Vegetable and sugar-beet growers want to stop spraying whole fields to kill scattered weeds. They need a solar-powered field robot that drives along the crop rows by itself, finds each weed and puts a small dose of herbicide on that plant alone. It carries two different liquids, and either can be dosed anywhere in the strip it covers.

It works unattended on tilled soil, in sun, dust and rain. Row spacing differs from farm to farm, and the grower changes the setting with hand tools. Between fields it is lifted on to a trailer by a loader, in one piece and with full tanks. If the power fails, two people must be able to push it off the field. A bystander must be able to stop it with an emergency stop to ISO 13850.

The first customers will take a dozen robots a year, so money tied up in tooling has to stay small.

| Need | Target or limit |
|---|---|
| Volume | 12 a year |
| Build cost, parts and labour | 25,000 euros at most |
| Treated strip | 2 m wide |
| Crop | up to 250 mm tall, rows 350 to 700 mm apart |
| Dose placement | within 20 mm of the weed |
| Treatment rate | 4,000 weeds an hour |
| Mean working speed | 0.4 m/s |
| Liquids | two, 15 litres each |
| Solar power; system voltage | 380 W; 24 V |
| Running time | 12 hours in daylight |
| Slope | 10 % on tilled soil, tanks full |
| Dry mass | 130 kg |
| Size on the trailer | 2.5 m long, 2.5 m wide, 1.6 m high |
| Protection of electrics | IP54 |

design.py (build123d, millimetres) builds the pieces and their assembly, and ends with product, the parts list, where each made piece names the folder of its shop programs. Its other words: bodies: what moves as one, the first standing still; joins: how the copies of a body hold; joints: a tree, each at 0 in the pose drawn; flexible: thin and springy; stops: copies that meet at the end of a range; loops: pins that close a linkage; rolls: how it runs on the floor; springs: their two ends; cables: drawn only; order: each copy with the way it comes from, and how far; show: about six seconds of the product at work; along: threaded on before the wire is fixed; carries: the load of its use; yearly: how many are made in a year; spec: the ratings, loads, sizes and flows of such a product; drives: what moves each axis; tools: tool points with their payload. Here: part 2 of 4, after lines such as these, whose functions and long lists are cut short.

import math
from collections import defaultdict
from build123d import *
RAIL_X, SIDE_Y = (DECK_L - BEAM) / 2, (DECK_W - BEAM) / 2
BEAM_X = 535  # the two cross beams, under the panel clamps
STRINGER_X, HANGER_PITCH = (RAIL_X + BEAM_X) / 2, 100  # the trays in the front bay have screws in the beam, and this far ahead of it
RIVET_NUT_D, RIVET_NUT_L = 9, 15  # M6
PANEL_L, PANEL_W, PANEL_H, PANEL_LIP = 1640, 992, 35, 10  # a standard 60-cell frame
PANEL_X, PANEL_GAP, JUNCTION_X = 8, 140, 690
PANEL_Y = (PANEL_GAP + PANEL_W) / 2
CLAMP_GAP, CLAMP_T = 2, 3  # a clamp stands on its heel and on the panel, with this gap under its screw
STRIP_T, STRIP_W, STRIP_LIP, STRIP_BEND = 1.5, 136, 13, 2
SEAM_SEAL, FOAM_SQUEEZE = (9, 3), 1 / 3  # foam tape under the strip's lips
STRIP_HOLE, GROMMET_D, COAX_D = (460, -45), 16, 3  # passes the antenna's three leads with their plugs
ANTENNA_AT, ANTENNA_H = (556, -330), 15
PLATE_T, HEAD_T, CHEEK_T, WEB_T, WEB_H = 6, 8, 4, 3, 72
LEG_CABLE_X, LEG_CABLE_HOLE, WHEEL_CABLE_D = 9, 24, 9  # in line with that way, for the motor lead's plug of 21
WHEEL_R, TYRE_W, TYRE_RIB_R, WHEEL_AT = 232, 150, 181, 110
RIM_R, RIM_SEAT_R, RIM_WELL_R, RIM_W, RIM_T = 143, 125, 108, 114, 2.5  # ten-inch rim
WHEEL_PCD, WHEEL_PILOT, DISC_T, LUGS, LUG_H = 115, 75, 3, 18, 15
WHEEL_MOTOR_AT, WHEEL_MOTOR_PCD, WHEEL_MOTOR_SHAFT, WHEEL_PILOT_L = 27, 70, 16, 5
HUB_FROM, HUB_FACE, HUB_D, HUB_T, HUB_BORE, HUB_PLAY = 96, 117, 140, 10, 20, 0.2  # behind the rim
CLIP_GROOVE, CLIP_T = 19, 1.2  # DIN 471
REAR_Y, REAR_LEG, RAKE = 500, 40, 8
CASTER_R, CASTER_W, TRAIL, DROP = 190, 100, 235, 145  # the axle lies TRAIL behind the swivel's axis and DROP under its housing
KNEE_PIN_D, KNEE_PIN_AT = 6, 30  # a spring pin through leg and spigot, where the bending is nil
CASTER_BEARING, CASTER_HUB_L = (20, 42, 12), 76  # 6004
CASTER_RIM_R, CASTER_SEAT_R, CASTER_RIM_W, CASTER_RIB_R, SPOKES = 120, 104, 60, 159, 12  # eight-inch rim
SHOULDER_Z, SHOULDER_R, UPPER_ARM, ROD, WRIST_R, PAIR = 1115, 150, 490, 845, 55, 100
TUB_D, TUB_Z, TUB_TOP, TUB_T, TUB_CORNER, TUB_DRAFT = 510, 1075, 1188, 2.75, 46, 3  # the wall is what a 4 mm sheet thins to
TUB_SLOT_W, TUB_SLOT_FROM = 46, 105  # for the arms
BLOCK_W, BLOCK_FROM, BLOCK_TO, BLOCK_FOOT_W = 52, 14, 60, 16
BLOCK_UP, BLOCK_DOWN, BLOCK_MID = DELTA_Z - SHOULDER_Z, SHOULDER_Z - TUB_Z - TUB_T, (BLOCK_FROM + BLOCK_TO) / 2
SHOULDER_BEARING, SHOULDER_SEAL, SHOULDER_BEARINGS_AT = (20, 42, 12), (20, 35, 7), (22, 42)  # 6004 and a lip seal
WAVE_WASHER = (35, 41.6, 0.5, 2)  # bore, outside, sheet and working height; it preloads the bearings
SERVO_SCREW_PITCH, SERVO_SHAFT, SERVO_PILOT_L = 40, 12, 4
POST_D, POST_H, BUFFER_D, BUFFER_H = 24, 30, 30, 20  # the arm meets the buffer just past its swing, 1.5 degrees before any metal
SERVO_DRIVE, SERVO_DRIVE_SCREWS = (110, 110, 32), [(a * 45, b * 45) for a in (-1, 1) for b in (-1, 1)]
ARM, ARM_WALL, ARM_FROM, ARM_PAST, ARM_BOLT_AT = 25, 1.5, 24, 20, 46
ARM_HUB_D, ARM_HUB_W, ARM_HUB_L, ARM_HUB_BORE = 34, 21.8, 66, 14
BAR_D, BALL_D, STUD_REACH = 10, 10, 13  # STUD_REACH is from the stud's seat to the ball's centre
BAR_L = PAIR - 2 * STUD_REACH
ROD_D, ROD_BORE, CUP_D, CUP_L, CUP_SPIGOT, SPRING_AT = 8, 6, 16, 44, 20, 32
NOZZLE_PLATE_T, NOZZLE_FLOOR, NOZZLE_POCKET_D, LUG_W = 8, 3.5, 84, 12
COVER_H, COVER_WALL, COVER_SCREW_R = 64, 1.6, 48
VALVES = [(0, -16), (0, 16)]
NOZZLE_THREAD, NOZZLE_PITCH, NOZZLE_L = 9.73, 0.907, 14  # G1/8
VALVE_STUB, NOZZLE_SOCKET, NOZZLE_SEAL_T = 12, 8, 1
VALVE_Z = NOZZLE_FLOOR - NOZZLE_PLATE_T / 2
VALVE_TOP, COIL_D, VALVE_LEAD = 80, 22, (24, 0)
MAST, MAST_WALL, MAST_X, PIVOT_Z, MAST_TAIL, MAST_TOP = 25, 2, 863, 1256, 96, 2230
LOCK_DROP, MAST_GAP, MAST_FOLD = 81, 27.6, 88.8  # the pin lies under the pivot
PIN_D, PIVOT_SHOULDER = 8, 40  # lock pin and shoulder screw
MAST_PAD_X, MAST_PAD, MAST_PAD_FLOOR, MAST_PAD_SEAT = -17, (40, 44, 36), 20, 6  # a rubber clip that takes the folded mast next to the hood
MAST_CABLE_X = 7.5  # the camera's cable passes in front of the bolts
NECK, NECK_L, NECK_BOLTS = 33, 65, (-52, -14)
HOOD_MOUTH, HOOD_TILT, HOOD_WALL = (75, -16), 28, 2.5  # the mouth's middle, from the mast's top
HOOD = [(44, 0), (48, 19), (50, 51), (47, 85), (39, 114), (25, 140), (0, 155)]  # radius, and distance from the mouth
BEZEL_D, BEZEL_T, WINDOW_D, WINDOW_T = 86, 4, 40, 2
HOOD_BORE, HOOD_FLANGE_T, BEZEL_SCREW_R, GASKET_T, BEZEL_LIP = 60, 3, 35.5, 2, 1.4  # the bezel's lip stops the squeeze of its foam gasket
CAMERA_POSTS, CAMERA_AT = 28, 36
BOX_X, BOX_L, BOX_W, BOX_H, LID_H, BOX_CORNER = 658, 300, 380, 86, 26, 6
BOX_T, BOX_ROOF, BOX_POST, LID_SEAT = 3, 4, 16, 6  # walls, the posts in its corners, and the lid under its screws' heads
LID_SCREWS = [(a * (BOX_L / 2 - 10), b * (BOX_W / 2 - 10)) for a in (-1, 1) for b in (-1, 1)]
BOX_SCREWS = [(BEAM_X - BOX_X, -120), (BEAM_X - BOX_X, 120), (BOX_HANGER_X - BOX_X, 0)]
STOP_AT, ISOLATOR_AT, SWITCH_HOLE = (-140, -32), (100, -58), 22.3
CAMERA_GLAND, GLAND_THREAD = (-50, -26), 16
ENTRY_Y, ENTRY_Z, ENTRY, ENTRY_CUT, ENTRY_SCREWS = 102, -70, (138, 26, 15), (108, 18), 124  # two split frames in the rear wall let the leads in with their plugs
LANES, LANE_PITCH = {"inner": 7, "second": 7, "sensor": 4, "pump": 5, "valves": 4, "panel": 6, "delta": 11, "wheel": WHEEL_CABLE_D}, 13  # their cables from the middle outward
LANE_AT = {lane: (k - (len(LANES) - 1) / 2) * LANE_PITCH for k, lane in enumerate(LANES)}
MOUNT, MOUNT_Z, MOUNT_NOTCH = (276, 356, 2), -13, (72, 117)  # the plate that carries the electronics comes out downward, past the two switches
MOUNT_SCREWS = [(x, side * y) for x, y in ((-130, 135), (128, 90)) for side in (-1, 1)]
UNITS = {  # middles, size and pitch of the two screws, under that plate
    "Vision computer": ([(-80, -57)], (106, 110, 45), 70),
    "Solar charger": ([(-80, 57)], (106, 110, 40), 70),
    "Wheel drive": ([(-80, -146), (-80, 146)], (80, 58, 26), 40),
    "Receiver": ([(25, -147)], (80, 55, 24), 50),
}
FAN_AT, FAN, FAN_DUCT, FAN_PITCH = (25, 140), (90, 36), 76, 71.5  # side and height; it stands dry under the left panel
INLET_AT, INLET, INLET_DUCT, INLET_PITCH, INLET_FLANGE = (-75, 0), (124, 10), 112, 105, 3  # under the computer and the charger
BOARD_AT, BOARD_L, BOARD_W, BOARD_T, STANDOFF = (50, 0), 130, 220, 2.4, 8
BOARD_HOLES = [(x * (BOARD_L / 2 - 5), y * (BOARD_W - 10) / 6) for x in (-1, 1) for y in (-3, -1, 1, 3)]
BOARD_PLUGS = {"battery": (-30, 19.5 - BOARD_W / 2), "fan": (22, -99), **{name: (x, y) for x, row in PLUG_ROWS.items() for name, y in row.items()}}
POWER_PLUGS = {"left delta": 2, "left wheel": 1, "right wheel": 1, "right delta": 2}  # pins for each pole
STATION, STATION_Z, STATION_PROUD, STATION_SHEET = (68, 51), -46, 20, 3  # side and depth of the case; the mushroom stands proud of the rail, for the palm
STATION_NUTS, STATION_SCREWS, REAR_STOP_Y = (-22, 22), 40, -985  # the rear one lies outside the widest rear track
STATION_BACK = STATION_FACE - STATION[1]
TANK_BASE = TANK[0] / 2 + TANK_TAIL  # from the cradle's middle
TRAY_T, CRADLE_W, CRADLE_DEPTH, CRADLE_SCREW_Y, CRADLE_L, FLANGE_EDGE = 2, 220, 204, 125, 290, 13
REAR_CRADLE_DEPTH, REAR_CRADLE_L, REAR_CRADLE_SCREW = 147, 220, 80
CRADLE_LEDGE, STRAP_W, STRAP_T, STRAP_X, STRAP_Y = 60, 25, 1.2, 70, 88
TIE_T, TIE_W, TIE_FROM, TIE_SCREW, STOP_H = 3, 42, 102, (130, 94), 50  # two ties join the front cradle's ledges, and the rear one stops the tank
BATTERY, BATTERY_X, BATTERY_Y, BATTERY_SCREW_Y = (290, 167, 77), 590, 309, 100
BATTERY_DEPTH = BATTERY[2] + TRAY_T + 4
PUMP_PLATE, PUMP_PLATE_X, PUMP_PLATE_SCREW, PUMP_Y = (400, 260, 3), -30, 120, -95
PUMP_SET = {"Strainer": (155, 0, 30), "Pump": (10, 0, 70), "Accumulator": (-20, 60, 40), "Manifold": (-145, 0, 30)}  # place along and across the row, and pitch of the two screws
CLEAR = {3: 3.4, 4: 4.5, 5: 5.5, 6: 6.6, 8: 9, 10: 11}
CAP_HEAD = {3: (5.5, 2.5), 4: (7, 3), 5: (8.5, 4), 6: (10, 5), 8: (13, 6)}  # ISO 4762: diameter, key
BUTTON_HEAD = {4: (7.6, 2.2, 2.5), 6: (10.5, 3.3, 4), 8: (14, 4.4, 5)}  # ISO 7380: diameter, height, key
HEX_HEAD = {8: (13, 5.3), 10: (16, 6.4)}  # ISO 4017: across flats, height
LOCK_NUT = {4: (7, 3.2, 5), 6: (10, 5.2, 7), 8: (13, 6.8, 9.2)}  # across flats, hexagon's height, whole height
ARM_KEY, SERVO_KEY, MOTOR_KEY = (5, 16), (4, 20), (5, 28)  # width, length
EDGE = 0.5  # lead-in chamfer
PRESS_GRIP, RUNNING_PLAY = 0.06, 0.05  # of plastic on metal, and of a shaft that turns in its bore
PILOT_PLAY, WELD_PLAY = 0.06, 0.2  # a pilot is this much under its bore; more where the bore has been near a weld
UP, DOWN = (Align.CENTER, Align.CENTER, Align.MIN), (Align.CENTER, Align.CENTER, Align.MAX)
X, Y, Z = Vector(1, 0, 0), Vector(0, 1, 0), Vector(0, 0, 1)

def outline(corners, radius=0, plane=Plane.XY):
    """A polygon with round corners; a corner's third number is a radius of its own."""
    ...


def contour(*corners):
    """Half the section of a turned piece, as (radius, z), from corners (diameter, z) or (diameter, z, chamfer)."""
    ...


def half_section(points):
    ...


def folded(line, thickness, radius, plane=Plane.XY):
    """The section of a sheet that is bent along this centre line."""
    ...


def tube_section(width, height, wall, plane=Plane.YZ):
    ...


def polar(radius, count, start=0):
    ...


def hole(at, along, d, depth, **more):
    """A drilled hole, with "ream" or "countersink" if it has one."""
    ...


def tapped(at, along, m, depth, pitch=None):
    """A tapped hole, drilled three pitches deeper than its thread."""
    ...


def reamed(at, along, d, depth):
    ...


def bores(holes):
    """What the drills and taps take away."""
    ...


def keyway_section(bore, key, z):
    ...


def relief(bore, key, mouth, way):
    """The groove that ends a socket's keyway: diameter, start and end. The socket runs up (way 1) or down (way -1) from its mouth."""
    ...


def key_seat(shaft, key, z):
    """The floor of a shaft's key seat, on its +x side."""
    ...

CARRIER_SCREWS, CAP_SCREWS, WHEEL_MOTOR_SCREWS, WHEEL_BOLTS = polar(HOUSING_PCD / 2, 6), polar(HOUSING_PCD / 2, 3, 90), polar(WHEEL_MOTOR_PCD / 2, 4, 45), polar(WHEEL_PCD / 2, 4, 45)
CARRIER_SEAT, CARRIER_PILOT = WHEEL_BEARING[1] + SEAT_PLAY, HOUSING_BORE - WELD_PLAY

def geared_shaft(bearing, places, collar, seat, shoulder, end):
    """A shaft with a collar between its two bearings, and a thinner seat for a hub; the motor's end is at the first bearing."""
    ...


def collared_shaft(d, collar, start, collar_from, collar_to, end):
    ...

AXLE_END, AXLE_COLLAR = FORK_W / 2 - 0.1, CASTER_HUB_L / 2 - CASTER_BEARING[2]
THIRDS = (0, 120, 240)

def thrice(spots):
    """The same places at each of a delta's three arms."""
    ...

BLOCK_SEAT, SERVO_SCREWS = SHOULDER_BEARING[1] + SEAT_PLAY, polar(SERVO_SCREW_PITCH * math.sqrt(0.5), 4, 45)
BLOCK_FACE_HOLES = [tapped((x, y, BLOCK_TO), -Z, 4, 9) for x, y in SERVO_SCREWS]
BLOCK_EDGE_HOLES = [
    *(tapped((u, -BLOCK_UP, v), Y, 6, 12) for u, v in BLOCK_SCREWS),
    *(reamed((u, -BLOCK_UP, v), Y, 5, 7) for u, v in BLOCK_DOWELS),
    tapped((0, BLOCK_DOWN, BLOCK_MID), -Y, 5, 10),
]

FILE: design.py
def block_outline():
    """+y is down: the head lies under the delta plate, and the foot carries the tub."""
    half, foot = BLOCK_W / 2, BLOCK_FOOT_W / 2
    right = [(half, -BLOCK_UP, 2), (half, half, 4), (foot, half, 9), (foot, BLOCK_DOWN, 2)]
    return outline(right + [(-x, y, r) for x, y, r in reversed(right)], plane=Plane.XY.offset(BLOCK_FROM))


def make_shoulder_block():
    with BuildPart() as block:
        extrude(block_outline(), BLOCK_TO - BLOCK_FROM)
        seats = contour((0, BLOCK_FROM), (SHOULDER_SEAL[1] + 2 * EDGE, BLOCK_FROM), (SHOULDER_SEAL[1], BLOCK_FROM + EDGE), (SHOULDER_SEAL[1], SHOULDER_BEARINGS_AT[0]),
                        (BLOCK_SEAT, SHOULDER_BEARINGS_AT[0]), (BLOCK_SEAT, BLOCK_TO - EDGE), (BLOCK_SEAT + 2 * EDGE, BLOCK_TO), (0, BLOCK_TO))
        revolve(half_section(seats), Axis.Z, mode=Mode.SUBTRACT)
        add(bores(BLOCK_FACE_HOLES + BLOCK_EDGE_HOLES), mode=Mode.SUBTRACT)
    return block.part


WAVE_WASHER_AT = SHOULDER_BEARINGS_AT[1] + SHOULDER_BEARING[2]
SHOULDER_SHAFT_FROM, SHOULDER_SHAFT_TO = 0.5 - ARM_HUB_W / 2, WAVE_WASHER_AT - 0.5
SHOULDER_SHAFT = geared_shaft(SHOULDER_BEARING, SHOULDER_BEARINGS_AT[::-1], 25, ARM_HUB_BORE - 0.02, ARM_HUB_W / 2, SHOULDER_SHAFT_FROM)
SERVO_RELIEF = relief(SERVO_SHAFT, SERVO_KEY, SHOULDER_SHAFT_TO, -1)
SHOULDER_SHAFT_HOLES = [reamed((0, 0, SHOULDER_SHAFT_TO), -Z, SERVO_SHAFT, 27), tapped((0, 0, SHOULDER_SHAFT_FROM), Z, 5, 13)]


def make_shoulder_shaft():
    """The servo's shaft is keyed and bonded in its socket, so that the reversing torque finds no play."""
    with BuildPart() as shaft:
        revolve(half_section(SHOULDER_SHAFT), Axis.Z)
        add(bores(SHOULDER_SHAFT_HOLES), mode=Mode.SUBTRACT)
        revolve(stack(SERVO_RELIEF), Axis.Z, mode=Mode.SUBTRACT)
        extrude(keyway_section(SERVO_SHAFT, SERVO_KEY, SHOULDER_SHAFT_TO), SERVO_RELIEF[2] - SHOULDER_SHAFT_TO, mode=Mode.SUBTRACT)
        extrude(key_seat(ARM_HUB_BORE, ARM_KEY, 0), ARM_KEY[0], mode=Mode.SUBTRACT)
    return shaft.part


ARM_HUB_HOLES = [hole((ARM_BOLT_AT, -ARM_HUB_W / 2, 0), Y, CLEAR[4], ARM_HUB_W + 2)]


def arm_hub_outline():
    with BuildSketch(Plane.XY.offset(-ARM_HUB_W / 2)) as shape:
        Circle(ARM_HUB_D / 2)
        Rectangle(ARM_HUB_L, ARM_HUB_W, align=(Align.MIN, Align.CENTER))
        fillet(shape.vertices().group_by(Axis.X)[-2], 10)
        fillet(shape.vertices().group_by(Axis.X)[-1], 3)
    return shape.sketch


def make_arm_hub():
    half = ARM_HUB_W / 2
    with BuildPart() as hub:
        extrude(arm_hub_outline(), ARM_HUB_W)
        Hole(ARM_HUB_BORE / 2)
        chamfer(hub.edges().filter_by(GeomType.CIRCLE).filter_by(lambda e: abs(e.radius - ARM_HUB_BORE / 2) < 0.01), EDGE)
        extrude(keyway_section(ARM_HUB_BORE, ARM_KEY, -half), ARM_HUB_W, mode=Mode.SUBTRACT)
        add(bores(ARM_HUB_HOLES), mode=Mode.SUBTRACT)
    return hub.part


UPPER_ARM_HOLES = [hole((ARM_BOLT_AT, -ARM / 2, 0), Y, CLEAR[4], ARM + 2), reamed((UPPER_ARM, 0, ARM / 2), -Z, BAR_D, ARM + 2)]


def make_upper_arm():
    with BuildPart() as arm:
        extrude(tube_section(ARM, ARM, ARM_WALL, Plane.YZ.offset(ARM_FROM)), UPPER_ARM + ARM_PAST - ARM_FROM)
        add(bores(UPPER_ARM_HOLES), mode=Mode.SUBTRACT)
    return arm.part


ELBOW_BAR = collared_shaft(BAR_D - 0.06, 13, -BAR_L / 2, ARM / 2, ARM / 2 + 3, BAR_L / 2)
ELBOW_BAR_HOLES = [tapped((0, 0, side * BAR_L / 2), -side * Z, 5, 12) for side in (-1, 1)]


def make_elbow_bar():
    with BuildPart() as bar:
        revolve(half_section(ELBOW_BAR), Axis.Z)
        add(bores(ELBOW_BAR_HOLES), mode=Mode.SUBTRACT)
    return bar.part


COVER_SCREWS = polar(COVER_SCREW_R, 3, 60)
NOZZLE_PLATE_FACE_HOLES = [hole((x, y, NOZZLE_PLATE_T / 2), -Z, 3.2, NOZZLE_PLATE_T + 1) for x, y in COVER_SCREWS]
NOZZLE_PLATE_PORTS = [tapped((x, y, VALVE_Z), -Z, NOZZLE_THREAD, NOZZLE_FLOOR + 2, NOZZLE_PITCH) for x, y in VALVES]
NOZZLE_PLATE_STUDS = [tapped(Vector(WRIST_R, side * BAR_L / 2).rotate(Axis.Z, turn), (-side * Y).rotate(Axis.Z, turn), 5, 12) for turn in THIRDS for side in (-1, 1)]


def nozzle_plate_outline():
    inner, outer, half = WRIST_R - LUG_W / 2 - 2, WRIST_R + LUG_W / 2, BAR_L / 2
    corners = thrice([(inner, -half), (outer, -half), (outer, half), (inner, half)])
    return outline([(*c, 1 if k % 4 in (1, 2) else 5) for k, c in enumerate(corners)], plane=Plane.XY.offset(-NOZZLE_PLATE_T / 2))


def make_nozzle_plate():
    with BuildPart() as plate:
        extrude(nozzle_plate_outline(), NOZZLE_PLATE_T)
        with Locations((0, 0, VALVE_Z)):
            Cylinder(NOZZLE_POCKET_D / 2, NOZZLE_PLATE_T, align=UP, mode=Mode.SUBTRACT)
        add(bores(NOZZLE_PLATE_FACE_HOLES + NOZZLE_PLATE_PORTS + NOZZLE_PLATE_STUDS), mode=Mode.SUBTRACT)
    return plate.part


def make_valve_cover():
    def section(less, z):
        return outline(thrice([(47 - less, -35 + less * 0.58), (47 - less, 35 - less * 0.58)]), 20 - less, Plane.XY.offset(z))

    shoulder = COVER_H - 14
    with BuildPart() as cover:
        loft([section(0, 0), section(0, shoulder), section(10, COVER_H)], ruled=True)
        loft([section(COVER_WALL, 0), section(COVER_WALL, shoulder - 0.5), section(10.8, COVER_H - COVER_WALL)], ruled=True, mode=Mode.SUBTRACT)
        with Locations(*COVER_SCREWS):
            Cylinder(5, 12, align=UP)
            Cylinder(1.15, 10, align=UP, mode=Mode.SUBTRACT)
        with Locations(*VALVES):
            Hole(6)
        with Locations(VALVE_LEAD):
            Hole(4)
    return cover.part


def tub_section(less=0, past=0):
    """Half the section of the tub's outside, or of a skin that much further in, drawn on past the rim."""
    top, draft = TUB_TOP - TUB_Z + past, math.radians(TUB_DRAFT)
    rim = TUB_D / 2 - less / math.cos(draft) + past * math.tan(draft)
    return half_section([(0, less), (rim - (top - less) * math.tan(draft), less, TUB_CORNER - less), (rim, top), (0, top)])


TUB_HOLES = [hole((x, y, 0), Z, CLEAR[5], TUB_T + 1) for x, y in thrice([(SHOULDER_R, BLOCK_MID)])]


def make_tub():
    with BuildPart() as tub:
        revolve(tub_section(), Axis.Z)
        revolve(tub_section(TUB_T), Axis.Z, mode=Mode.SUBTRACT)
        with BuildSketch():
            with PolarLocations(TUB_SLOT_FROM + TUB_D / 4, 3):
                SlotOverall(TUB_D / 2, TUB_SLOT_W)
        extrude(amount=TUB_TOP - TUB_Z, mode=Mode.SUBTRACT)
        add(bores(TUB_HOLES), mode=Mode.SUBTRACT)
    return tub.part


# ---------------------------------------------------------------- Mast and camera

MAST_L = MAST_TOP - PIVOT_Z
MAST_HOLES = [
    reamed((0, MAST / 2, 0), -Y, 10, MAST + 2),
    reamed((0, MAST / 2, -LOCK_DROP), -Y, PIN_D, MAST + 2),
    *(hole((0, MAST / 2, MAST_L + z), -Y, CLEAR[4], MAST + 2) for z in NECK_BOLTS),
]
MOUTH = Location((HOOD_MOUTH[0], 0, HOOD_MOUTH[1]), (0, -HOOD_TILT, 0))
BEZEL_SCREWS, CAMERA_SCREWS = polar(BEZEL_SCREW_R, 3), polar(CAMERA_POSTS * math.sqrt(0.5), 4, 45)


def make_mast():
    with BuildPart() as mast:
        extrude(tube_section(MAST, MAST, MAST_WALL, Plane.XY.offset(-MAST_TAIL)), MAST_TAIL + MAST_L)
        add(bores(MAST_HOLES), mode=Mode.SUBTRACT)
    return mast.part


def make_mast_plug():
    """Closes the mast's tail, and keeps the camera's cable off the tube's edge; the cable is laid in through the slot."""
    spigot = MAST - 2 * MAST_WALL - 0.4
    with BuildPart() as plug:
        extrude(outline(polar(MAST * math.sqrt(0.5), 4, 45), 2), -3)
        Box(spigot, spigot, 8, align=UP)
        with Locations(Location((MAST_CABLE_X - 1.5, 0, -3), (180, 0, 0))):
            CounterSinkHole(3, 4.5)
        with Locations((MAST_CABLE_X - 1.5, 0, 0)):
            Box(4.4, MAST, 2 * MAST, align=(Align.CENTER, Align.MIN, Align.CENTER), mode=Mode.SUBTRACT)
    return plug.part


def hood_section(less=0):
    points = [(r - less, s) for r, s in HOOD[:-2]] + [(HOOD[-2][0] - 0.75 * less, HOOD[-2][1] - 0.65 * less), (0, HOOD[-1][1] - less)]
    with BuildSketch() as section:
        with BuildLine():
            Spline(points, tangents=[(0.3, 1), (-1, 0)])
            Polyline(points[-1], (0, 0), points[0])
        make_face()
    return MOUTH * (Plane.XZ * section.face())


def make_camera_hood():
    """A bullet that looks forward and down, on a square neck that takes the mast."""
    axis = Axis(MOUTH.position, Z.rotate(Axis.Y, -HOOD_TILT))
    with BuildPart() as hood:
        with BuildSketch(Plane.XY.offset(-NECK_L)):
            RectangleRounded(NECK, NECK, 5)
        extrude(amount=NECK_L)
        loft([outline(polar(size * math.sqrt(0.5), 4, 45), 5, Plane((x, 0, z))) for size, x, z in ((NECK, 0, 0), (NECK - 4, -1, 45), (16, 0, 92))], ruled=True)
        revolve(hood_section(), axis)
        revolve(hood_section(HOOD_WALL), axis, mode=Mode.SUBTRACT)
        Box(MAST + 0.5, MAST + 0.5, NECK_L, align=DOWN, mode=Mode.SUBTRACT)
        with Locations((MAST_CABLE_X - 2, 0, 0)):
            Cylinder(6, 70, align=UP, mode=Mode.SUBTRACT)  # the cable's way
        with Locations(*[Location((0, 0, z), (90, 0, 0)) for z in NECK_BOLTS]):
            Cylinder(CLEAR[4] / 2, NECK + 2, mode=Mode.SUBTRACT)
        with BuildSketch(Plane(MOUTH)):
            Circle(HOOD[0][0] - 1)
            Circle(HOOD_BORE / 2, mode=Mode.SUBTRACT)
        extrude(amount=HOOD_FLANGE_T)
        with BuildSketch(Plane(MOUTH).offset(HOOD_FLANGE_T)):
            with PolarLocations(BEZEL_SCREW_R + 2, 3):
                RectangleRounded(13, 9, 2)
        extrude(amount=8)
        with Locations(*[MOUTH * Pos(x, y, 0) for x, y in BEZEL_SCREWS]):
            Cylinder(1.15, 9.5, align=UP, mode=Mode.SUBTRACT)
    return hood.part


BEZEL_FACE = BEZEL_T + BEZEL_LIP  # from its front to the hood's mouth


def make_camera_bezel():
    """The black rim of the hood; a pilot centres it in the mouth's flange."""
    pilot, end = HOOD_BORE - 0.6, BEZEL_FACE + HOOD_FLANGE_T
    with BuildPart() as bezel:
        revolve(half_section(contour(
            (WINDOW_D - 10, WINDOW_T), (WINDOW_D + 0.5, WINDOW_T), (WINDOW_D + 0.5, 0), (BEZEL_D, 0, 1.5), (BEZEL_D, BEZEL_FACE), (BEZEL_D - 3, BEZEL_FACE), (BEZEL_D - 3, BEZEL_T),
            (pilot, BEZEL_T), (pilot, end, 0.8), (pilot - 5, end), (pilot - 5, BEZEL_T), (WINDOW_D - 10, BEZEL_T))), Axis.Z)
        with Locations(*BEZEL_SCREWS):
            Hole(1.6)
        with BuildSketch(Plane.XY.offset(BEZEL_T)):
            with Locations(*CAMERA_SCREWS):
                Circle(3.5)
        extrude(amount=CAMERA_AT - BEZEL_T)
        with Locations(*[(x, y, CAMERA_AT) for x, y in CAMERA_SCREWS]):
            Hole(1.15, 10)
    return bezel.part


def make_bezel_gasket():
    with BuildPart() as gasket:
        with BuildSketch():
            Circle(BEZEL_D / 2 - 2)
            Circle(HOOD_BORE / 2, mode=Mode.SUBTRACT)
            with Locations(*BEZEL_SCREWS):
                Circle(1.6, mode=Mode.SUBTRACT)
        extrude(amount=GASKET_T)
    return gasket.part


def make_camera_window():
    with BuildPart() as window:
        Cylinder(WINDOW_D / 2, WINDOW_T, align=UP)
    return window.part


# ---------------------------------------------------------------- Control box, cradles and trays

BOX_UNITS = [(name, x, y, pitch) for name, (spots, _, pitch) in UNITS.items() for x, y in spots]
BOARD_POSTS = [(BOARD_AT[0] + x, BOARD_AT[1] + y) for x, y in BOARD_HOLES]
FAN_SCREWS, INLET_SCREWS = (polar(pitch * math.sqrt(0.5), 4, 45) for pitch in (FAN_PITCH, INLET_PITCH))
ENTRIES = {side: Plane((-BOX_L / 2, side * ENTRY_Y, ENTRY_Z), x_dir=side * Y, z_dir=-X) for side in (-1, 1)}


def box_half(height, floor):
    """A moulded shell that opens downward from z = 0, with a post in each corner; the chamfer at its rim makes the seam."""
    with BuildPart() as shell:
        Box(BOX_L, BOX_W, height, align=DOWN)
        fillet(shell.edges().filter_by(Axis.Z), BOX_CORNER)
        fillet(shell.edges().group_by(Axis.Z)[-1], 2)
        chamfer(shell.edges().group_by(Axis.Z)[0], 1)
        with BuildSketch(Plane.XY.offset(-floor)):
            Rectangle(BOX_L - 2 * BOX_T, BOX_W - 2 * BOX_T)
            with GridLocations(BOX_L - 2 * BOX_T, BOX_W - 2 * BOX_T, 2, 2):
                RectangleRounded(2 * BOX_POST - 2, 2 * BOX_POST - 2, BOX_POST / 2, mode=Mode.SUBTRACT)
        extrude(amount=-height, mode=Mode.SUBTRACT)
    return shell.part


def make_control_box():
    front, left = Plane((BOX_L / 2, 0, 0), x_dir=Y, z_dir=X), Plane((0, BOX_W / 2, 0), x_dir=-X, z_dir=Y)
    cutouts = [
        (Plane.XY, BOX_SCREWS, CLEAR[6]), (front, [STOP_AT], SWITCH_HOLE), (front, [CAMERA_GLAND], GLAND_THREAD + 0.3), (left, [(-ISOLATOR_AT[0], ISOLATOR_AT[1])], SWITCH_HOLE),
        *((entry, screw_pair(ENTRY_SCREWS), CLEAR[4]) for entry in ENTRIES.values()),
        (Plane.XY, [FAN_AT], FAN_DUCT), (Plane((*FAN_AT, 0)), FAN_SCREWS, CLEAR[4]),
    ]
    with BuildPart() as box:  # its draft is not drawn
        add(box_half(BOX_H, BOX_ROOF))
        with Locations(*[(x, y, MOUNT_Z) for x, y in MOUNT_SCREWS]):
            Cylinder(5, -MOUNT_Z - BOX_ROOF, align=UP)
        with Locations(*[(x, y, z) for spots, z in ((MOUNT_SCREWS, MOUNT_Z), (LID_SCREWS, -BOX_H)) for x, y in spots]):
            Cylinder(2, UNIT_THREAD, align=UP, mode=Mode.SUBTRACT)
        for plane, spots, d in cutouts:
            with BuildSketch(plane):
                with Locations(*spots):
                    Circle(d / 2)
            extrude(amount=-BOX_ROOF, mode=Mode.SUBTRACT)
        with BuildSketch(*ENTRIES.values()):
            RectangleRounded(*ENTRY_CUT, 3)
        extrude(amount=-BOX_T, mode=Mode.SUBTRACT)
    return box.part


def make_box_lid():
    with BuildPart() as lid:  # the tongue and the foamed-in gasket in its rim are not drawn
        add(box_half(LID_H, BOX_T))
        with Locations(*LID_SCREWS):
            CounterBoreHole(CLEAR[4] / 2, 4.5, LID_H - LID_SEAT)
        with Locations(INLET_AT):
            Hole(INLET_DUCT / 2)
            with Locations(*INLET_SCREWS):
                Hole(CLEAR[4] / 2)
    return lid.part


def make_mounting_plate():
    (length, width, thick), (notch_x, notch_y) = MOUNT, MOUNT_NOTCH
    left, right = (  # the left notch runs on under the fan
        [(length / 2, notch_y), (x, notch_y), (x, width / 2), (14 - length / 2, width / 2), (-length / 2, width / 2 - 14)] for x in (FAN_AT[0] - FAN[0] / 2, notch_x))
    unit_screws = [(x + side * pitch / 2, y) for _, x, y, pitch in BOX_UNITS for side in (-1, 1)]
    with BuildPart() as plate:
        with BuildSketch():
            add(outline(left + [(x, -y) for x, y in reversed(right)], 4))
            for spots, d in ((MOUNT_SCREWS + unit_screws, CLEAR[4]), (BOARD_POSTS, 4.2)):
                with Locations(*spots):
                    Circle(d / 2, mode=Mode.SUBTRACT)
        extrude(amount=thick)
    return plate.part


def make_control_board():
    with BuildPart() as board:
        with BuildSketch():
            Rectangle(BOARD_L, BOARD_W)
            with Locations(*BOARD_HOLES):
                Circle(1.6, mode=Mode.SUBTRACT)
            for name, ways in POWER_PLUGS.items():  # for the pegs of their headers
                with Locations(*[(BOARD_PLUGS[name][0] + 3, BOARD_PLUGS[name][1] + side * (8 + 2.85 * ways)) for side in (-1, 1)]):
                    Circle(1.5, mode=Mode.SUBTRACT)
        extrude(amount=BOARD_T)
    return board.part


def hat(inside, depth, screw_y, start):
    """The section of a tray that hangs by two flanges under the frame."""
    wall, edge, top, floor = (inside + TRAY_T) / 2, screw_y + FLANGE_EDGE, -TRAY_T / 2, TRAY_T / 2 - depth
    return folded([(-edge, top), (-wall, top), (-wall, floor), (wall, floor), (wall, top), (edge, top)], TRAY_T, TRAY_T, Plane.YZ.offset(start))


def strap_slots(depth):
    with BuildSketch(Plane.XY.offset(-depth)) as slots:
        with GridLocations(2 * STRAP_X, 2 * (STRAP_Y + STRAP_T + 2), 2, 2):
            RectangleRounded(STRAP_W + 6, 2 * (STRAP_T + 2), 2)
    return slots.sketch


def hanger_screws(screw_y):
    return [(x, side * screw_y) for x in (0, HANGER_PITCH) for side in (-1, 1)]


def make_cradle_side():
    """The front tank lies on the ledges of two of these."""
    end, set_back = CRADLE_L / 2, CRADLE_L / 2 - 28
    with BuildPart() as side:
        extrude(hat(CRADLE_W, CRADLE_DEPTH, CRADLE_SCREW_Y, -end), CRADLE_L)
        split(bisect_by=Plane((0, CRADLE_W / 2 - CRADLE_LEDGE, 0), z_dir=Y))
        with BuildSketch(Plane.XZ):
            for way_out in (-1, 1):
                add(outline([(way_out * end, -184), (way_out * (end + 1), -184), (way_out * (end + 1), 1), (way_out * set_back, 1), (way_out * set_back, -130, 20)]))
                add(outline([(way_out * x, z) for x, z in ((12, -124), (97, -124), (97, -24), (12, -24))], 8))
            add(outline([(-112, -160), (112, -160), (102, -142), (-102, -142)], 5))
        extrude(amount=CRADLE_W, both=True, mode=Mode.SUBTRACT)
        extrude(strap_slots(CRADLE_DEPTH), TRAY_T, mode=Mode.SUBTRACT)
        with Locations(*[(k * HANGER_PITCH, CRADLE_SCREW_Y) for k in (-1, 0, 1)]):
            Hole(CLEAR[6] / 2)
        with Locations(*[(way_out * TIE_SCREW[0], TIE_SCREW[1]) for way_out in (-1, 1)]):
            Hole(CLEAR[4] / 2)
    return side.part


TIE_SCREWS = [(TIE_SCREW[0], side * TIE_SCREW[1]) for side in (-1, 1)]
TIE_HALF = CRADLE_W / 2 - 4


def make_cradle_tie():
    """Keeps the cradle's sides from spreading; it lies under the ledges, x from the cradle's middle."""
    with BuildPart() as tie:
        extrude(outline([(TIE_FROM, -TIE_HALF), (TIE_FROM + TIE_W, -TIE_HALF), (TIE_FROM + TIE_W, TIE_HALF), (TIE_FROM, TIE_HALF)], 5), TIE_T)
        with Locations(*TIE_SCREWS):
            Hole(CLEAR[4] / 2)
    return tie.part


def make_cradle_stop():
    """The rear tie, drawn on to a tab against which the tank is pushed home."""
    tab, neck, mid = TANK_BASE + 0.5 + TIE_T / 2, 60, TIE_T / 2
    half = [(TIE_FROM, TIE_HALF, 5), (TIE_FROM + TIE_W, TIE_HALF, 5), (tab - 20, neck, 10), (tab + TIE_T, neck)]
    with BuildPart() as stop:
        extrude(folded([(TIE_FROM, mid), (tab, mid), (tab, STOP_H)], TIE_T, TIE_T, Plane.XZ), TIE_HALF, both=True)
        extrude(outline(half + [(c[0], -c[1], *c[2:]) for c in reversed(half)]), STOP_H, mode=Mode.INTERSECT)
        with Locations(*TIE_SCREWS):
            Hole(CLEAR[4] / 2)
    return stop.part


REAR_CRADLE_SCREWS = [(a * REAR_CRADLE_SCREW, b * (RAIL_X - BEAM_X) / 2) for a in (-1, 1) for b in (-1, 1)]


def make_rear_cradle():
    with BuildPart() as cradle:
        extrude(hat(CRADLE_W, REAR_CRADLE_DEPTH, (RAIL_X - BEAM_X) / 2, -REAR_CRADLE_L / 2), REAR_CRADLE_L)
        extrude(outline([(-80, -115), (80, -115), (80, -30), (-80, -30)], 12, Plane.XZ), CRADLE_W, both=True, mode=Mode.SUBTRACT)
        extrude(strap_slots(REAR_CRADLE_DEPTH), TRAY_T, mode=Mode.SUBTRACT)
        extrude(outline([(-60, -55), (60, -55), (60, 55), (-60, 55)], 15), -REAR_CRADLE_DEPTH, mode=Mode.SUBTRACT)  # for the drain cock
        with Locations(*REAR_CRADLE_SCREWS):
            Hole(CLEAR[6] / 2)
    return cradle.part


def make_battery_tray():
    with BuildPart() as tray:
        extrude(hat(BATTERY[1] + 3, BATTERY_DEPTH, BATTERY_SCREW_Y, BATTERY_X - BEAM_X - BATTERY[0] / 2), BATTERY[0])
        with Locations(*hanger_screws(BATTERY_SCREW_Y)):
            Hole(CLEAR[6] / 2)
    return tray.part


def make_stop_bracket():
    """Its flange lies under a rail, and a stop button's case is screwed to its leg from behind."""
    side, leg = STATION[0], STATION_BACK - STATION_SHEET / 2
    with BuildPart() as bracket:
        line = [(FLANGE_EDGE, -STATION_SHEET / 2), (leg, -STATION_SHEET / 2), (leg, STATION_Z - side / 2)]
        extrude(folded(line, STATION_SHEET, STATION_SHEET, Plane.YZ), side / 2, both=True)
        with Locations(*[(x, 0) for x in STATION_NUTS]):
            Hole(CLEAR[6] / 2)
        with Locations(*[Location((x, leg, STATION_Z), (90, 0, 0)) for x, _ in screw_pair(STATION_SCREWS)]):
            Hole(CLEAR[4] / 2)
    return bracket.part


def make_pump_plate():
    length, width, thick = PUMP_PLATE
    with BuildPart() as plate:
        with BuildSketch():
            RectangleRounded(length, width, 15)
            with GridLocations(2 * PUMP_PLATE_SCREW, 0, 2, 1):
                Circle(CLEAR[6] / 2, mode=Mode.SUBTRACT)
            with Locations(*[(way * (x + side * pitch / 2), way * (PUMP_Y + y)) for x, y, pitch in PUMP_SET.values() for side in (-1, 1) for way in (-1, 1)]):
                Circle(CLEAR[4] / 2, mode=Mode.SUBTRACT)
        extrude(amount=thick)
    return plate.part


# ---------------------------------------------------------------- Standard parts


def hexagon(across_flats, z=0):
    return outline(polar(across_flats / math.sqrt(3), 6), plane=Plane.XY.offset(z))


def stack(*rows, bore=0):
    """Half the section of rounds that stand on each other, each as (diameter, from, to)."""
    return half_section(contour((bore, rows[0][1]), *((d, z) for d, start, end in rows for z in (start, end)), (bore, rows[-1][2])))


def make_cap_screw(m, length):
    head, key = CAP_HEAD[m]
    with BuildPart() as screw:
        revolve(half_section(contour((0, -length), (m, -length, 0.4), (m, 0), (head, 0), (head, m, m / 10), (0, m))), Axis.Z)
        extrude(hexagon(key, m), -0.55 * m, mode=Mode.SUBTRACT)
    return screw.part


def make_button_screw(m, length):
    head, height, key = BUTTON_HEAD[m]
    with BuildPart() as screw:
        revolve(half_section([(0, -length), (m / 2, -length), (m / 2, 0), (head / 2, 0), (head / 2, 0.4 * height), (0.3 * head, height), (0, height)]), Axis.Z)
        extrude(hexagon(key, height), -0.6 * height, mode=Mode.SUBTRACT)
    return screw.part


def make_hexagon_bolt(m, length):
    flats, height = HEX_HEAD[m]
    with BuildPart() as bolt:
        Cylinder(m / 2, length, align=DOWN)
        chamfer(bolt.edges().group_by(Axis.Z)[0], 0.6)
        extrude(hexagon(flats), height)
    return bolt.part


def make_tapping_screw(length):
    with BuildPart() as screw:
        revolve(half_section(contour((0, -length), (0.6, -length), (2.9, 2.3 - length), (2.9, 0), (5.5, 0), (5.5, 2.4, 1), (0, 2.4))), Axis.Z)
    return screw.part

def make_lock_nut(m):
    flats, height, whole = LOCK_NUT[m]
    with BuildPart() as nut:
        extrude(hexagon(flats), height)
        Cylinder(0.46 * flats, whole, align=UP)
        Hole(m / 2)
    return nut.part


def make_rivet_nut():
    m, d, length = 6, RIVET_NUT_D, RIVET_NUT_L
    with BuildPart() as nut:  # without the bulge that setting gives it
        revolve(half_section(contour((m, -length), (d, -length, EDGE), (d, -0.5), (d + 1, 0), (m + 1, 0), (m + 1, -6), (m, -6))), Axis.Z)
    return nut.part


def make_washer(bore, outside, thick):
    with BuildPart() as washer:
        Cylinder(outside / 2, thick, align=UP)
        Hole(bore / 2)
    return washer.part


def make_dowel():
    with BuildPart() as dowel:
        Cylinder(2.5, 12, align=UP)
        chamfer(dowel.edges().filter_by(GeomType.CIRCLE), EDGE)
    return dowel.part


def make_knee_pin():
    with BuildPart() as pin:
        Cylinder(KNEE_PIN_D / 2, REAR_LEG)
        chamfer(pin.edges().filter_by(GeomType.CIRCLE), EDGE)
        Hole(KNEE_PIN_D / 2 - 1.2)
        Box(0.7, KNEE_PIN_D, REAR_LEG, align=(Align.CENTER, Align.MIN, Align.CENTER), mode=Mode.SUBTRACT)
    return pin.part


def make_key(key):
    with BuildPart() as piece:
        with BuildSketch():
            SlotOverall(key[1], key[0])
        extrude(amount=key[0])
    return piece.part


def make_bearing_ring(bearing, outer):
    """The row of balls is drawn as a rib in the outer ring, which runs in the inner ring's groove."""
    bore, outside, width = bearing
    play = 0.1 * outer
    parting, side = bore + 0.32 * (outside - bore) + 2 * play, width / 3 + play
    race = [(parting, 0), (parting, side), (parting - 1, side), (parting - 1, width - side), (parting, width - side), (parting, width)]
    seat = outside if outer else bore
    with BuildPart() as piece:
        revolve(half_section(contour(*race, (seat, width, 0.3), (seat, 0, 0.3))), Axis.Z)
    return piece.part


def make_shaft_seal(seal):
    """The air side lies on z = 0."""
    r, h, w = seal[0] / 2, (seal[1] - seal[0]) / 2, seal[2]
    case = [(0.93, 0), (1, 0.1), (1, 0.9), (0.93, 1), (0.76, 1), (0.72, 0.95), (0.72, 0.28)]
    lip = [(0.3, 0.28), (0.25, 0.42), (0.36, 0.8), (0.3, 0.95), (0.23, 0.95), (0, 0.72), (0.2, 0.28), (0.22, 0)]
    with BuildPart() as piece:
        revolve(half_section([(r + a * h, b * w) for a, b in case] + [(r + a * w, b * w) for a, b in lip]), Axis.Z)
    return piece.part


def make_circlip():
    inner = CLIP_GROOVE / 2
    with BuildPart() as clip:
        with BuildSketch():
            with Locations((0, 0.5)):
                Circle(inner + 2.1)
            with Locations((-3.8, -10.9), (3.8, -10.9)):
                Circle(2.2)
                Circle(1, mode=Mode.SUBTRACT)
            Circle(inner, mode=Mode.SUBTRACT)
            Rectangle(3.6, CLIP_GROOVE, align=(Align.CENTER, Align.MAX), mode=Mode.SUBTRACT)
        extrude(amount=CLIP_T)
    return clip.part


def make_wave_washer():
    bore, outside, sheet, height = WAVE_WASHER

    def wave(d):
        return Edge.make_spline([(x, y, (height - sheet) * math.cos(k * math.pi / 12) ** 2) for k, (x, y) in enumerate(polar(d / 2, 36))], periodic=True)

    with BuildPart() as washer:
        extrude(Face.make_surface_from_curves(wave(bore), wave(outside)), sheet, dir=Z)
    return washer.part


def make_swivel_bush(size, flange=None):
    """It goes down into its housing from z = 0."""
    bore, outside, length = size
    top = [(outside, 0), (flange[0], 0), (flange[0], flange[1], 0.2), (bore, flange[1], 0.45)] if flange else [(outside, 0), (bore, 0)]
    with BuildPart() as bush:
        revolve(half_section(contour((bore, -length), (outside - 1.4, -length), (outside, 1.2 - length), *top)), Axis.Z)
    return bush.part


def make_pivot_bush():
    with BuildPart() as bush:
        revolve(stack((10.06, -4.5, 0), (15, 0, 1), bore=PIN_D + 0.03), Axis.Z)
    return bush.part


def make_shoulder_screw(length):
    """ISO 7379; the end of its shoulder lies on z = 0."""
    top, shoulder = length + 5.5, PIN_D - 0.02
    with BuildPart() as screw:
        revolve(half_section(contour((0, -11), (6, -11, 0.6), (6, -2.6), (4.6, -2.6), (4.6, 0), (shoulder, 0, 0.2), (shoulder, length), (13, length), (13, top, EDGE), (0, top))), Axis.Z)
        extrude(hexagon(4, top), -3.3, mode=Mode.SUBTRACT)
    return screw.part


def make_lock_pin():
    with BuildPart() as pin:  # its two balls are drawn pressed in
        revolve(half_section(contour((0, -48), (PIN_D - 0.05, -48, 1.2), (PIN_D - 0.05, 0), (12, 0), (12, 2.5), (8, 2.5), (8, 21, 0.6), (0, 21))), Axis.Z)
        with BuildSketch(Plane.XY.offset(2.5)):
            SlotOverall(40, 15, rotation=90)
        extrude(amount=15)
    return pin.part


def make_eye_bolt():
    with BuildPart() as bolt:
        revolve(half_section(contour((0, -20.5), (12, -20.5, 1), (12, 0), (30, 0), (30, 4.5), (7, 10), (0, 10))), Axis.Z)
        with Locations(Location((0, 0, 26.2), (90, 0, 0))):
            Torus(21, 6)
    return bolt.part


def make_mast_pad():
    """Its jaws stand a little closer than the mast is wide, and keep it down on the road."""
    length, width, height = MAST_PAD
    jaw = MAST / 2 - 0.3
    half = [(width / 2, 0), (width / 2, height, 2), (jaw + 3, height), (jaw, height - 6), (jaw, MAST_PAD_FLOOR)]
    with BuildPart() as pad:
        extrude(outline(half + [(-c[0], *c[1:]) for c in reversed(half)], plane=Plane.YZ), length / 2, both=True)
        with Locations((0, 0, MAST_PAD_FLOOR)):
            CounterBoreHole(CLEAR[6] / 2, 5.5, MAST_PAD_FLOOR - MAST_PAD_SEAT)
    return pad.part


def make_seam_seal():
    with BuildPart() as tape:
        Box(PANEL_L, *SEAM_SEAL, align=DOWN)
    return tape.part


def make_arm_plug():
    ribs = ARM - 2 * ARM_WALL + 0.06
    with BuildPart() as plug:
        Box(ribs, ribs, 11, align=DOWN)  # its ribs are drawn as one block
        extrude(outline(polar(ARM * math.sqrt(0.5), 4, 45), 2), 3)
    return plug.part


def make_grommet():
    with BuildPart() as grommet:  # its three snug holes are drawn as one
        revolve(stack((GROMMET_D + 5, -2, 0), (GROMMET_D, 0, STRIP_T), (GROMMET_D + 5, STRIP_T, STRIP_T + 2), bore=2.4 * COAX_D), Axis.Z)
    return grommet.part


def make_cable_bush():  # its slit and barbed ribs are not drawn
    with BuildPart() as bush:
        revolve(stack((LEG_CABLE_HOLE + 2, 0.5 - HEAD_T, 0), (LEG_CABLE_HOLE + 5, 0, 3), bore=WHEEL_CABLE_D), Axis.Z)
    return bush.part


GLAND_H, GLAND_SHANK = 25, 10


def make_gland():
    with BuildPart() as gland:
        revolve(half_section(contour((0, -GLAND_SHANK), (GLAND_THREAD, -GLAND_SHANK), (GLAND_THREAD, 6), (20, 6), (20, GLAND_H, 3), (0, GLAND_H))), Axis.Z)
        extrude(hexagon(20), 4)
        Hole(2.25)
    return gland.part


def make_entry_frame():
    with BuildPart() as frame:  # each rubber insert is drawn for the thickest cable of its lane
        Box(*ENTRY, align=UP)
        fillet(frame.edges().filter_by(Axis.Z), 4)
        for lane, d in LANES.items():
            with Locations((LANE_AT[lane], 0)):
                Hole(d / 2 + 0.2)
        with Locations(*screw_pair(ENTRY_SCREWS)):
            Hole(CLEAR[4] / 2)
    return frame.part


def make_panel_nut(thread, flats, height):
    with BuildPart() as nut:
        extrude(hexagon(flats), height)
        Hole(thread / 2)
    return nut.part


# ---------------------------------------------------------------- Bought units


def make_panel_frame():
    with BuildPart() as frame:
        Box(PANEL_L, PANEL_W, PANEL_H, align=UP)
        for inset, start, end in ((28, 0, 2), (2, 2, PANEL_H - 6.5), (PANEL_LIP, 2, PANEL_H), (PANEL_LIP - 6, PANEL_H - 5, PANEL_H - 1)):
            with Locations((0, 0, start)):
                Box(PANEL_L - 2 * inset, PANEL_W - 2 * inset, end - start, align=UP, mode=Mode.SUBTRACT)
        with BuildSketch(Plane.XY.offset(6), Plane.XY.offset(PANEL_H - 12)):  # two grooves along its sides
            Rectangle(PANEL_L + 2, PANEL_W + 2)
            Rectangle(PANEL_L - 1.6, PANEL_W - 1.6, mode=Mode.SUBTRACT)
        extrude(amount=3, mode=Mode.SUBTRACT)
    return frame.part


def make_panel_laminate():
    with BuildPart() as laminate:
        with Locations((0, 0, PANEL_H - 1)):
            Box(PANEL_L - 2 * (PANEL_LIP - 6), PANEL_W - 2 * (PANEL_LIP - 6), 4, align=DOWN)
        with Locations((JUNCTION_X - PANEL_X, 0, PANEL_H - 5)):
            Box(110, 100, 22, align=DOWN)  # junction box
    return laminate.part


def make_panel_clamp():
    """The screw's hole is the origin, and the panel lies toward -y."""
    face, heel, seat = PANEL_Y + PANEL_W / 2 - SIDE_Y, 18, CLAMP_GAP + CLAMP_T
    with BuildPart() as clamp:
        upper = [(heel, 0), (heel, seat), (face + CLAMP_T, seat), (face + CLAMP_T, PANEL_H + CLAMP_T), (face - 8, PANEL_H + CLAMP_T)]
        lower = [(face - 8, PANEL_H), (face, PANEL_H), (face, CLAMP_GAP), (heel - CLAMP_T, CLAMP_GAP), (heel - CLAMP_T, 0)]
        extrude(outline(upper + lower, plane=Plane.YZ), 12, both=True)
        Hole(CLEAR[6] / 2)
    return clamp.part


def make_antenna():
    with BuildPart() as puck:
        extrude(outline([(-20, -23), (20, -23), (20, 23), (-20, 23)], 12), ANTENNA_H)
        fillet(puck.edges().group_by(Axis.Z)[-1], 5)
    return puck.part


def make_drive_rim():
    half, disc = RIM_W / 2, HUB_FACE - WHEEL_AT
    line = [(RIM_WELL_R, 28), (RIM_SEAT_R, 36), (RIM_SEAT_R, half), (RIM_R, half), (RIM_R, half + 9)]
    with BuildPart() as rim:
        revolve(folded([(r, -z) for r, z in reversed(line)] + line, RIM_T, RIM_T, Plane.XZ), Axis.Z)
        with BuildSketch(Plane.XY.offset(disc)):
            Circle(RIM_WELL_R)
            Circle(WHEEL_PILOT / 2, mode=Mode.SUBTRACT)
            with Locations(*WHEEL_BOLTS):
                Circle(CLEAR[10] / 2, mode=Mode.SUBTRACT)
        extrude(amount=DISC_T)
        for turn in range(0, 360, 90):  # pressed pads between the bolts
            pad = outline([(58, -17), (92, -32), (92, 32), (58, 17)], 11, Plane.XY.offset(disc + DISC_T).rotated((0, 0, turn)))
            extrude(pad, 5, taper=35)
        with Locations(Location((-RIM_WELL_R - 9, 0, 32), (0, 35, 0))):
            Cylinder(4, 30, align=UP)  # valve
    return rim.part


def both_sides(side):
    """A wheel's section, from the corners of one side."""
    return half_section(side + [(c[0], -c[1], *c[2:]) for c in reversed(side)])


def sidewall_ribs(radius, wall):
    """The moulded ring on each side of a tyre."""
    corners = [(radius - 4, wall - 2), (radius + 4, wall - 2), (radius + 1, wall + 1.5), (radius - 1, wall + 1.5)]
    return [Solid.revolve(half_section([(r, side * z) for r, z in corners]), 360, Axis.Z) for side in (-1, 1)]


def lug(turn, side):
    """One bar of the chevron tread, from the crown to the shoulder."""
    sections = []
    for z, lag, top, root in ((-7, 0, 0, 21), (16, 5.5, 0, 21), (46, 11, 5, 24), (TYRE_W / 2 - 1, 14, 21, 44)):  # across, degrees behind, and depths under the outside
        corners = [(WHEEL_R - root, -11), (WHEEL_R - top, -7), (WHEEL_R - top, 7), (WHEEL_R - root, 11)]
        sections.append(outline(corners, plane=Plane.XY.offset(side * z).rotated((0, 0, turn - lag))).outer_wire())
    return Solid.make_loft(sections, ruled=True)


def make_drive_tyre():
    seat, flange, half, carcass = RIM_SEAT_R + RIM_T / 2, (RIM_W - RIM_T) / 2, TYRE_W / 2, WHEEL_R - LUG_H
    with BuildPart() as tyre:
        revolve(both_sides([(seat, flange - 3), (seat + 3, flange), (RIM_R + 2, flange), (RIM_R + 18, half - 3, 20), (carcass - 8, half - 3, 26), (carcass, 16, 100)]), Axis.Z)
        add(sidewall_ribs(TYRE_RIB_R, half - 3))
        add([lug(3 + k * 180 / LUGS, (-1) ** k) for k in range(2 * LUGS)])
        revolve(both_sides([(seat - 1, flange - 12), (RIM_R + 22, half - 14, 20), (carcass - 18, half - 14, 12), (carcass - 14, 16)]), Axis.Z, mode=Mode.SUBTRACT)
    return tyre.part


def make_caster_rim():
    half, hub, inner_ring, seat = CASTER_RIM_W / 2, CASTER_HUB_L / 2, 80, CASTER_BEARING[1] - PRESS_GRIP
    with BuildPart() as rim:
        side = [(CASTER_SEAT_R, half), (CASTER_RIM_R, half), (CASTER_RIM_R, half + 5, 2), (CASTER_SEAT_R - 5, half + 3, 2)]
        revolve(both_sides(side), Axis.Z)
        revolve(stack((2 * inner_ring + 6, 3 - half, half - 3), bore=2 * inner_ring), Axis.Z)
        for turn in range(0, 360, 180 // SPOKES):
            plane = Plane.XZ.rotated((0, 0, turn))
            root = (24, hub - 3) if turn % (360 // SPOKES) == 0 else (inner_ring + 1, half - 4)  # a spoke, or a short rib between two
            extrude(outline([(root[0], -root[1]), (CASTER_SEAT_R - 2, 4 - half), (CASTER_SEAT_R - 2, half - 4), root], plane=plane), 1.8, both=True)
        Cylinder(27, CASTER_HUB_L)
        revolve(stack((seat, -hub, -AXLE_COLLAR), (36, -AXLE_COLLAR, AXLE_COLLAR), (seat, AXLE_COLLAR, hub)), Axis.Z, mode=Mode.SUBTRACT)
    return rim.part


def make_caster_tyre():
    flange, half = CASTER_RIM_W / 2, CASTER_W / 2

    def section(wall):
        side = [(CASTER_SEAT_R, flange - wall), (CASTER_RIM_R + 1, flange - wall), (CASTER_RIM_R + 10, half - wall, 22), (CASTER_R - wall, half - wall, 36 - wall)]
        return both_sides(side)

    with BuildPart() as tyre:
        revolve(section(0), Axis.Z)
        add(sidewall_ribs(CASTER_RIB_R, half))
        revolve(section(7), Axis.Z, mode=Mode.SUBTRACT)
        for z, floor in ((0, 3), (-14, 3), (14, 3), (-27, 7), (27, 7)):  # tread grooves
            revolve(stack((2 * CASTER_R + 2, z - 1.5, z + 1.5), bore=2 * (CASTER_R - floor)), Axis.Z, mode=Mode.SUBTRACT)
        with Locations(*[Rot(0, 0, turn) * Location((CASTER_R - 8, 0, side * (half - 9)), (0, -side * 45, 0)) for turn in range(0, 360, 9) for side in (-1, 1)]):
            Box(10, 6, 24, mode=Mode.SUBTRACT)  # shoulder blocks
    return tyre.part


def make_wheel_motor():
    """From the flange back: planetary reducer, brushless motor, brake and encoder."""
    with BuildPart() as case:
        revolve(stack((44, -131, -120), (54, -120, -102), (57, -102, -62), (60, -62, -6), (78, -6, 0), (CARRIER_SEAT - PILOT_PLAY, 0, WHEEL_PILOT_L)), Axis.Z)
        revolve(stack((WHEEL_MOTOR_SHAFT + 0.1, -20, WHEEL_PILOT_L - 2), (42, WHEEL_PILOT_L - 2, WHEEL_PILOT_L)), Axis.Z, mode=Mode.SUBTRACT)
        with Locations(*WHEEL_MOTOR_SCREWS):
            Hole(CLEAR[5] / 2)
        with Locations((0, -33, -84)):
            Box(14, 12, 22)  # the lead's moulded outlet
    return case.part


def output_shaft(d, key, start, end):
    with BuildPart() as shaft:
        revolve(half_section(contour((0, -19.9), (d - 0.02, -19.9), (d - 0.02, end, EDGE), (0, end))), Axis.Z)
        extrude(key_seat(d, key, start + key[1] / 2), key[0])
    return shaft.part


def make_wheel_motor_shaft():
    return output_shaft(WHEEL_MOTOR_SHAFT, MOTOR_KEY, WHEEL_PILOT_L + 2, WHEEL_PILOT_L + 32)


def make_servo():
    """From the flange back: planetary reducer, brushless motor, brake and encoder."""
    with BuildPart() as case:
        revolve(stack((34, -120, -109), (40, -109, -91), (43, -91, -46), (42, -46, 0), (BLOCK_SEAT - PILOT_PLAY, 0, SERVO_PILOT_L)), Axis.Z)
        extrude(outline(polar(25 * math.sqrt(2), 4, 45), 4), -6)
        revolve(stack((SERVO_SHAFT + 0.1, -20, SERVO_PILOT_L - 2), (34, SERVO_PILOT_L - 2, SERVO_PILOT_L)), Axis.Z, mode=Mode.SUBTRACT)
        with Locations(*SERVO_SCREWS):
            Hole(CLEAR[4] / 2)
        with Locations((-26, 0, -72)):
            Box(14, 14, 20)  # keyed plug
    return case.part


def make_servo_shaft():
    return output_shaft(SERVO_SHAFT, SERVO_KEY, SERVO_PILOT_L + 3.5, SERVO_PILOT_L + 26)


SENSOR_TIP, SENSOR_L, BUFFER_STUD = -52.5, 70, 10


def make_home_sensor():
    with BuildPart() as sensor:
        revolve(stack((8, SENSOR_TIP, SENSOR_TIP + SENSOR_L)), Axis.Z)
    return sensor.part


def make_arm_buffer():
    with BuildPart() as buffer:
        revolve(half_section(contour((0, -BUFFER_STUD), (8, -BUFFER_STUD, EDGE), (8, 0), (BUFFER_D, 0), (BUFFER_D, BUFFER_H, 1), (0, BUFFER_H))), Axis.Z)
    return buffer.part


def make_ball_stud():
    with BuildPart() as stud:
        revolve(half_section(contour((0, -10), (5, -10, EDGE), (5, 0), (4.6, 0), (4.6, STUD_REACH), (0, STUD_REACH))), Axis.Z)
        extrude(hexagon(8), 3)
        with Locations((0, 0, STUD_REACH)):
            Sphere(BALL_D / 2)
    return stud.part


def make_ball_socket():
    """The ball's centre is the origin; the cup opens toward -x, and the spigot is bonded into the rod, along z."""
    with BuildPart() as cup:
        Sphere(CUP_D / 2, rotation=(0, 90, 0))
        split(bisect_by=Plane.YZ.offset(-1))
        extrude(outline([(0.5, 3), (5.5, 3), (5.5, CUP_L - 5), (-5, CUP_L - 5), (-5, SPRING_AT - 5), (0.5, 7)], plane=Plane.XZ), 2.5, both=True)
        shank = contour((0, CUP_L - 6), (ROD_D + 3, CUP_L - 6), (ROD_D + 3, CUP_L - 4), (ROD_D, CUP_L), (ROD_BORE - 0.2, CUP_L), (ROD_BORE - 0.2, CUP_L + CUP_SPIGOT, EDGE), (0, CUP_L + CUP_SPIGOT))
        revolve(half_section(shank), Axis.Z)
        Sphere(BALL_D / 2 + 0.03, rotation=(0, 90, 0), mode=Mode.SUBTRACT)
        with Locations(Location((0, 0, SPRING_AT), (90, 0, 0))):
            Hole(1.5)  # for the spring's loop
    return cup.part


def make_rod():
    with BuildPart() as rod:
        revolve(stack((ROD_D, CUP_L, ROD - CUP_L), bore=ROD_BORE), Axis.Z)
    return rod.part


def make_rod_spring():
    """Its loops lie in the yz plane."""
    loop, wire = 6, 0.5
    with BuildPart() as spring:  # the coil is drawn as a tube
        revolve(stack((9, 2 * loop - 1.5, PAIR - 2 * loop + 1.5), bore=7), Axis.Z)
        with Locations(*[Location((0, 0, z), (0, 90, 0)) for z in (loop + 0.5, PAIR - loop - 0.5)]):
            Torus(loop, wire)
    return spring.part


def make_valve():
    with BuildPart() as valve:
        revolve(stack((NOZZLE_THREAD, -VALVE_STUB, 0), (18, 0, 12), (COIL_D, 12, 44), (8, 44, VALVE_TOP - 14), (11, VALVE_TOP - 14, VALVE_TOP), bore=2), Axis.Z)
    return valve.part


def make_nozzle():
    with BuildPart() as nozzle:
        extrude(hexagon(14), 9)
        Cylinder(4, NOZZLE_L, align=UP)
        revolve(stack((NOZZLE_THREAD, 0, NOZZLE_SOCKET), (0.8, NOZZLE_SOCKET, NOZZLE_L)), Axis.Z, mode=Mode.SUBTRACT)
    return nozzle.part


def make_camera():
    """Its board lies on z = 0, and the lens looks along -z."""
    with BuildPart() as camera:
        Box(36, 36, 1.6, align=UP)
        revolve(stack((17, -30, -14), (20, -14, 0)), Axis.Z)
        with Locations((0, 0, 1.6)):
            Box(20, 20, 12, align=UP)  # processor, compass and plug
        with Locations(*CAMERA_SCREWS):
            Hole(1.6)
    return camera.part


UNIT_THREAD, SERVO_PLUG_H = 10, 20  # deep and high


def unit_case(size, screws, m):
    """An electronic unit that hangs under z = 0, with a row of terminals on its lower face."""
    length, width, height = size
    with BuildPart() as case:
        Box(length, width, height - 8, align=DOWN)
        fillet(case.edges().filter_by(Axis.Z), 3)
        with Locations((0, 0, 8 - height)):
            Box(length - 12, width / 3, 8, align=DOWN)
        with Locations(*screws):
            Hole(m / 2, UNIT_THREAD)
    return case.part


def screw_pair(pitch):
    return [(-pitch / 2, 0), (pitch / 2, 0)]


def make_box_unit(name):
    return unit_case(UNITS[name][1], screw_pair(UNITS[name][2]), 4)


def grille(duct, z):
    """Slots over a round duct; the filter mat behind them is not drawn."""
    with BuildSketch(Plane.XY.offset(z)) as slots:
        with GridLocations(0, 6, 1, int(duct // 6)):
            Rectangle(duct, 4)
        Circle(duct / 2, mode=Mode.INTERSECT)
    return slots.sketch


def make_filter_fan():
    """It draws from z = 0, where its gasket lies."""
    side, height = FAN
    with BuildPart() as fan:  # its blades are not drawn
        Box(side, side, height, align=UP)
        fillet(fan.edges().filter_by(Axis.Z), 4)
        Cylinder(FAN_DUCT / 2, height - 2, align=UP, mode=Mode.SUBTRACT)
        extrude(grille(FAN_DUCT - 2, height), -2, mode=Mode.SUBTRACT)
        Cylinder(17.5, 24, align=UP)  # motor
        for turn in (0, 90):
            Box(FAN_DUCT + 2, 4, 3, rotation=(0, 0, turn), align=UP)
        with Locations(*FAN_SCREWS):
            Cylinder(2, UNIT_THREAD, align=UP, mode=Mode.SUBTRACT)
    return fan.part


def make_inlet_filter():
    """Its grille unclips, so that the mat is changed with the box shut."""
    side, height = INLET
    with BuildPart() as inlet:
        Box(side, side, INLET_FLANGE, align=UP)
        fillet(inlet.edges().filter_by(Axis.Z), 6)
        Cylinder(INLET_DUCT / 2 + 3, height, align=UP)
        Cylinder(INLET_DUCT / 2, height - 2, align=UP, mode=Mode.SUBTRACT)
        extrude(grille(INLET_DUCT - 2, height), -2, mode=Mode.SUBTRACT)
        with Locations(*INLET_SCREWS):
            Hole(CLEAR[4] / 2)
    return inlet.part


def make_servo_drive():
    """One sealed case for a delta's three axes; its supply plug stands up through the plate."""
    with BuildPart() as case:
        Box(*SERVO_DRIVE, align=DOWN)
        fillet(case.edges().filter_by(Axis.Z), 8)
        Cylinder(13, SERVO_PLUG_H, align=UP)
        with Locations(*SERVO_DRIVE_SCREWS):
            Hole(2, UNIT_THREAD)
    return case.part


STOP_TRAVEL, SWITCH_DEPTH, ISOLATOR_BLOCK = 5, 47, (48, 48, 50)


def make_switch_body():
    with BuildPart() as body:
        revolve(stack((22, -13, 0), (29.5, 0, 11)), Axis.Z)
        with Locations((0, 0, 11)):
            Hole(9.15, STOP_TRAVEL + 1)
    return body.part


def make_stop_head():
    with BuildPart() as head:
        revolve(half_section([(0, 10.2), (9, 10.2), (9, 20), (20, 20, 1.5), (20, 39, 9.5), (0, 39)]), Axis.Z)
    return head.part


def make_stop_station():
    """A closed case with a stop button's collar on its front, at z = 0, and two threads in its back."""
    side, depth = STATION
    with BuildPart() as station:
        Box(side, side, depth, align=DOWN)
        fillet(station.edges().filter_by(Axis.Z), 6)
        Cylinder(14.75, 11, align=UP)
        with Locations((0, 0, 11)):
            Hole(9.15, STOP_TRAVEL + 1)
        with Locations(*[(x, y, -depth) for x, y in screw_pair(STATION_SCREWS)]):
            Cylinder(2, UNIT_THREAD, align=UP, mode=Mode.SUBTRACT)
    return station.part


def make_isolator():
    with BuildPart() as switch:
        revolve(stack((22, -13, 0), (29.5, 0, 11)), Axis.Z)
        Box(7, 26, 26, align=UP)
    return switch.part


def make_contact_block():
    with BuildPart() as contacts:
        with Locations((0, 0, -13)):
            Box(29.5, 29.5, 6, align=DOWN)
            Box(20, 38, SWITCH_DEPTH - 13, align=DOWN)
    return contacts.part
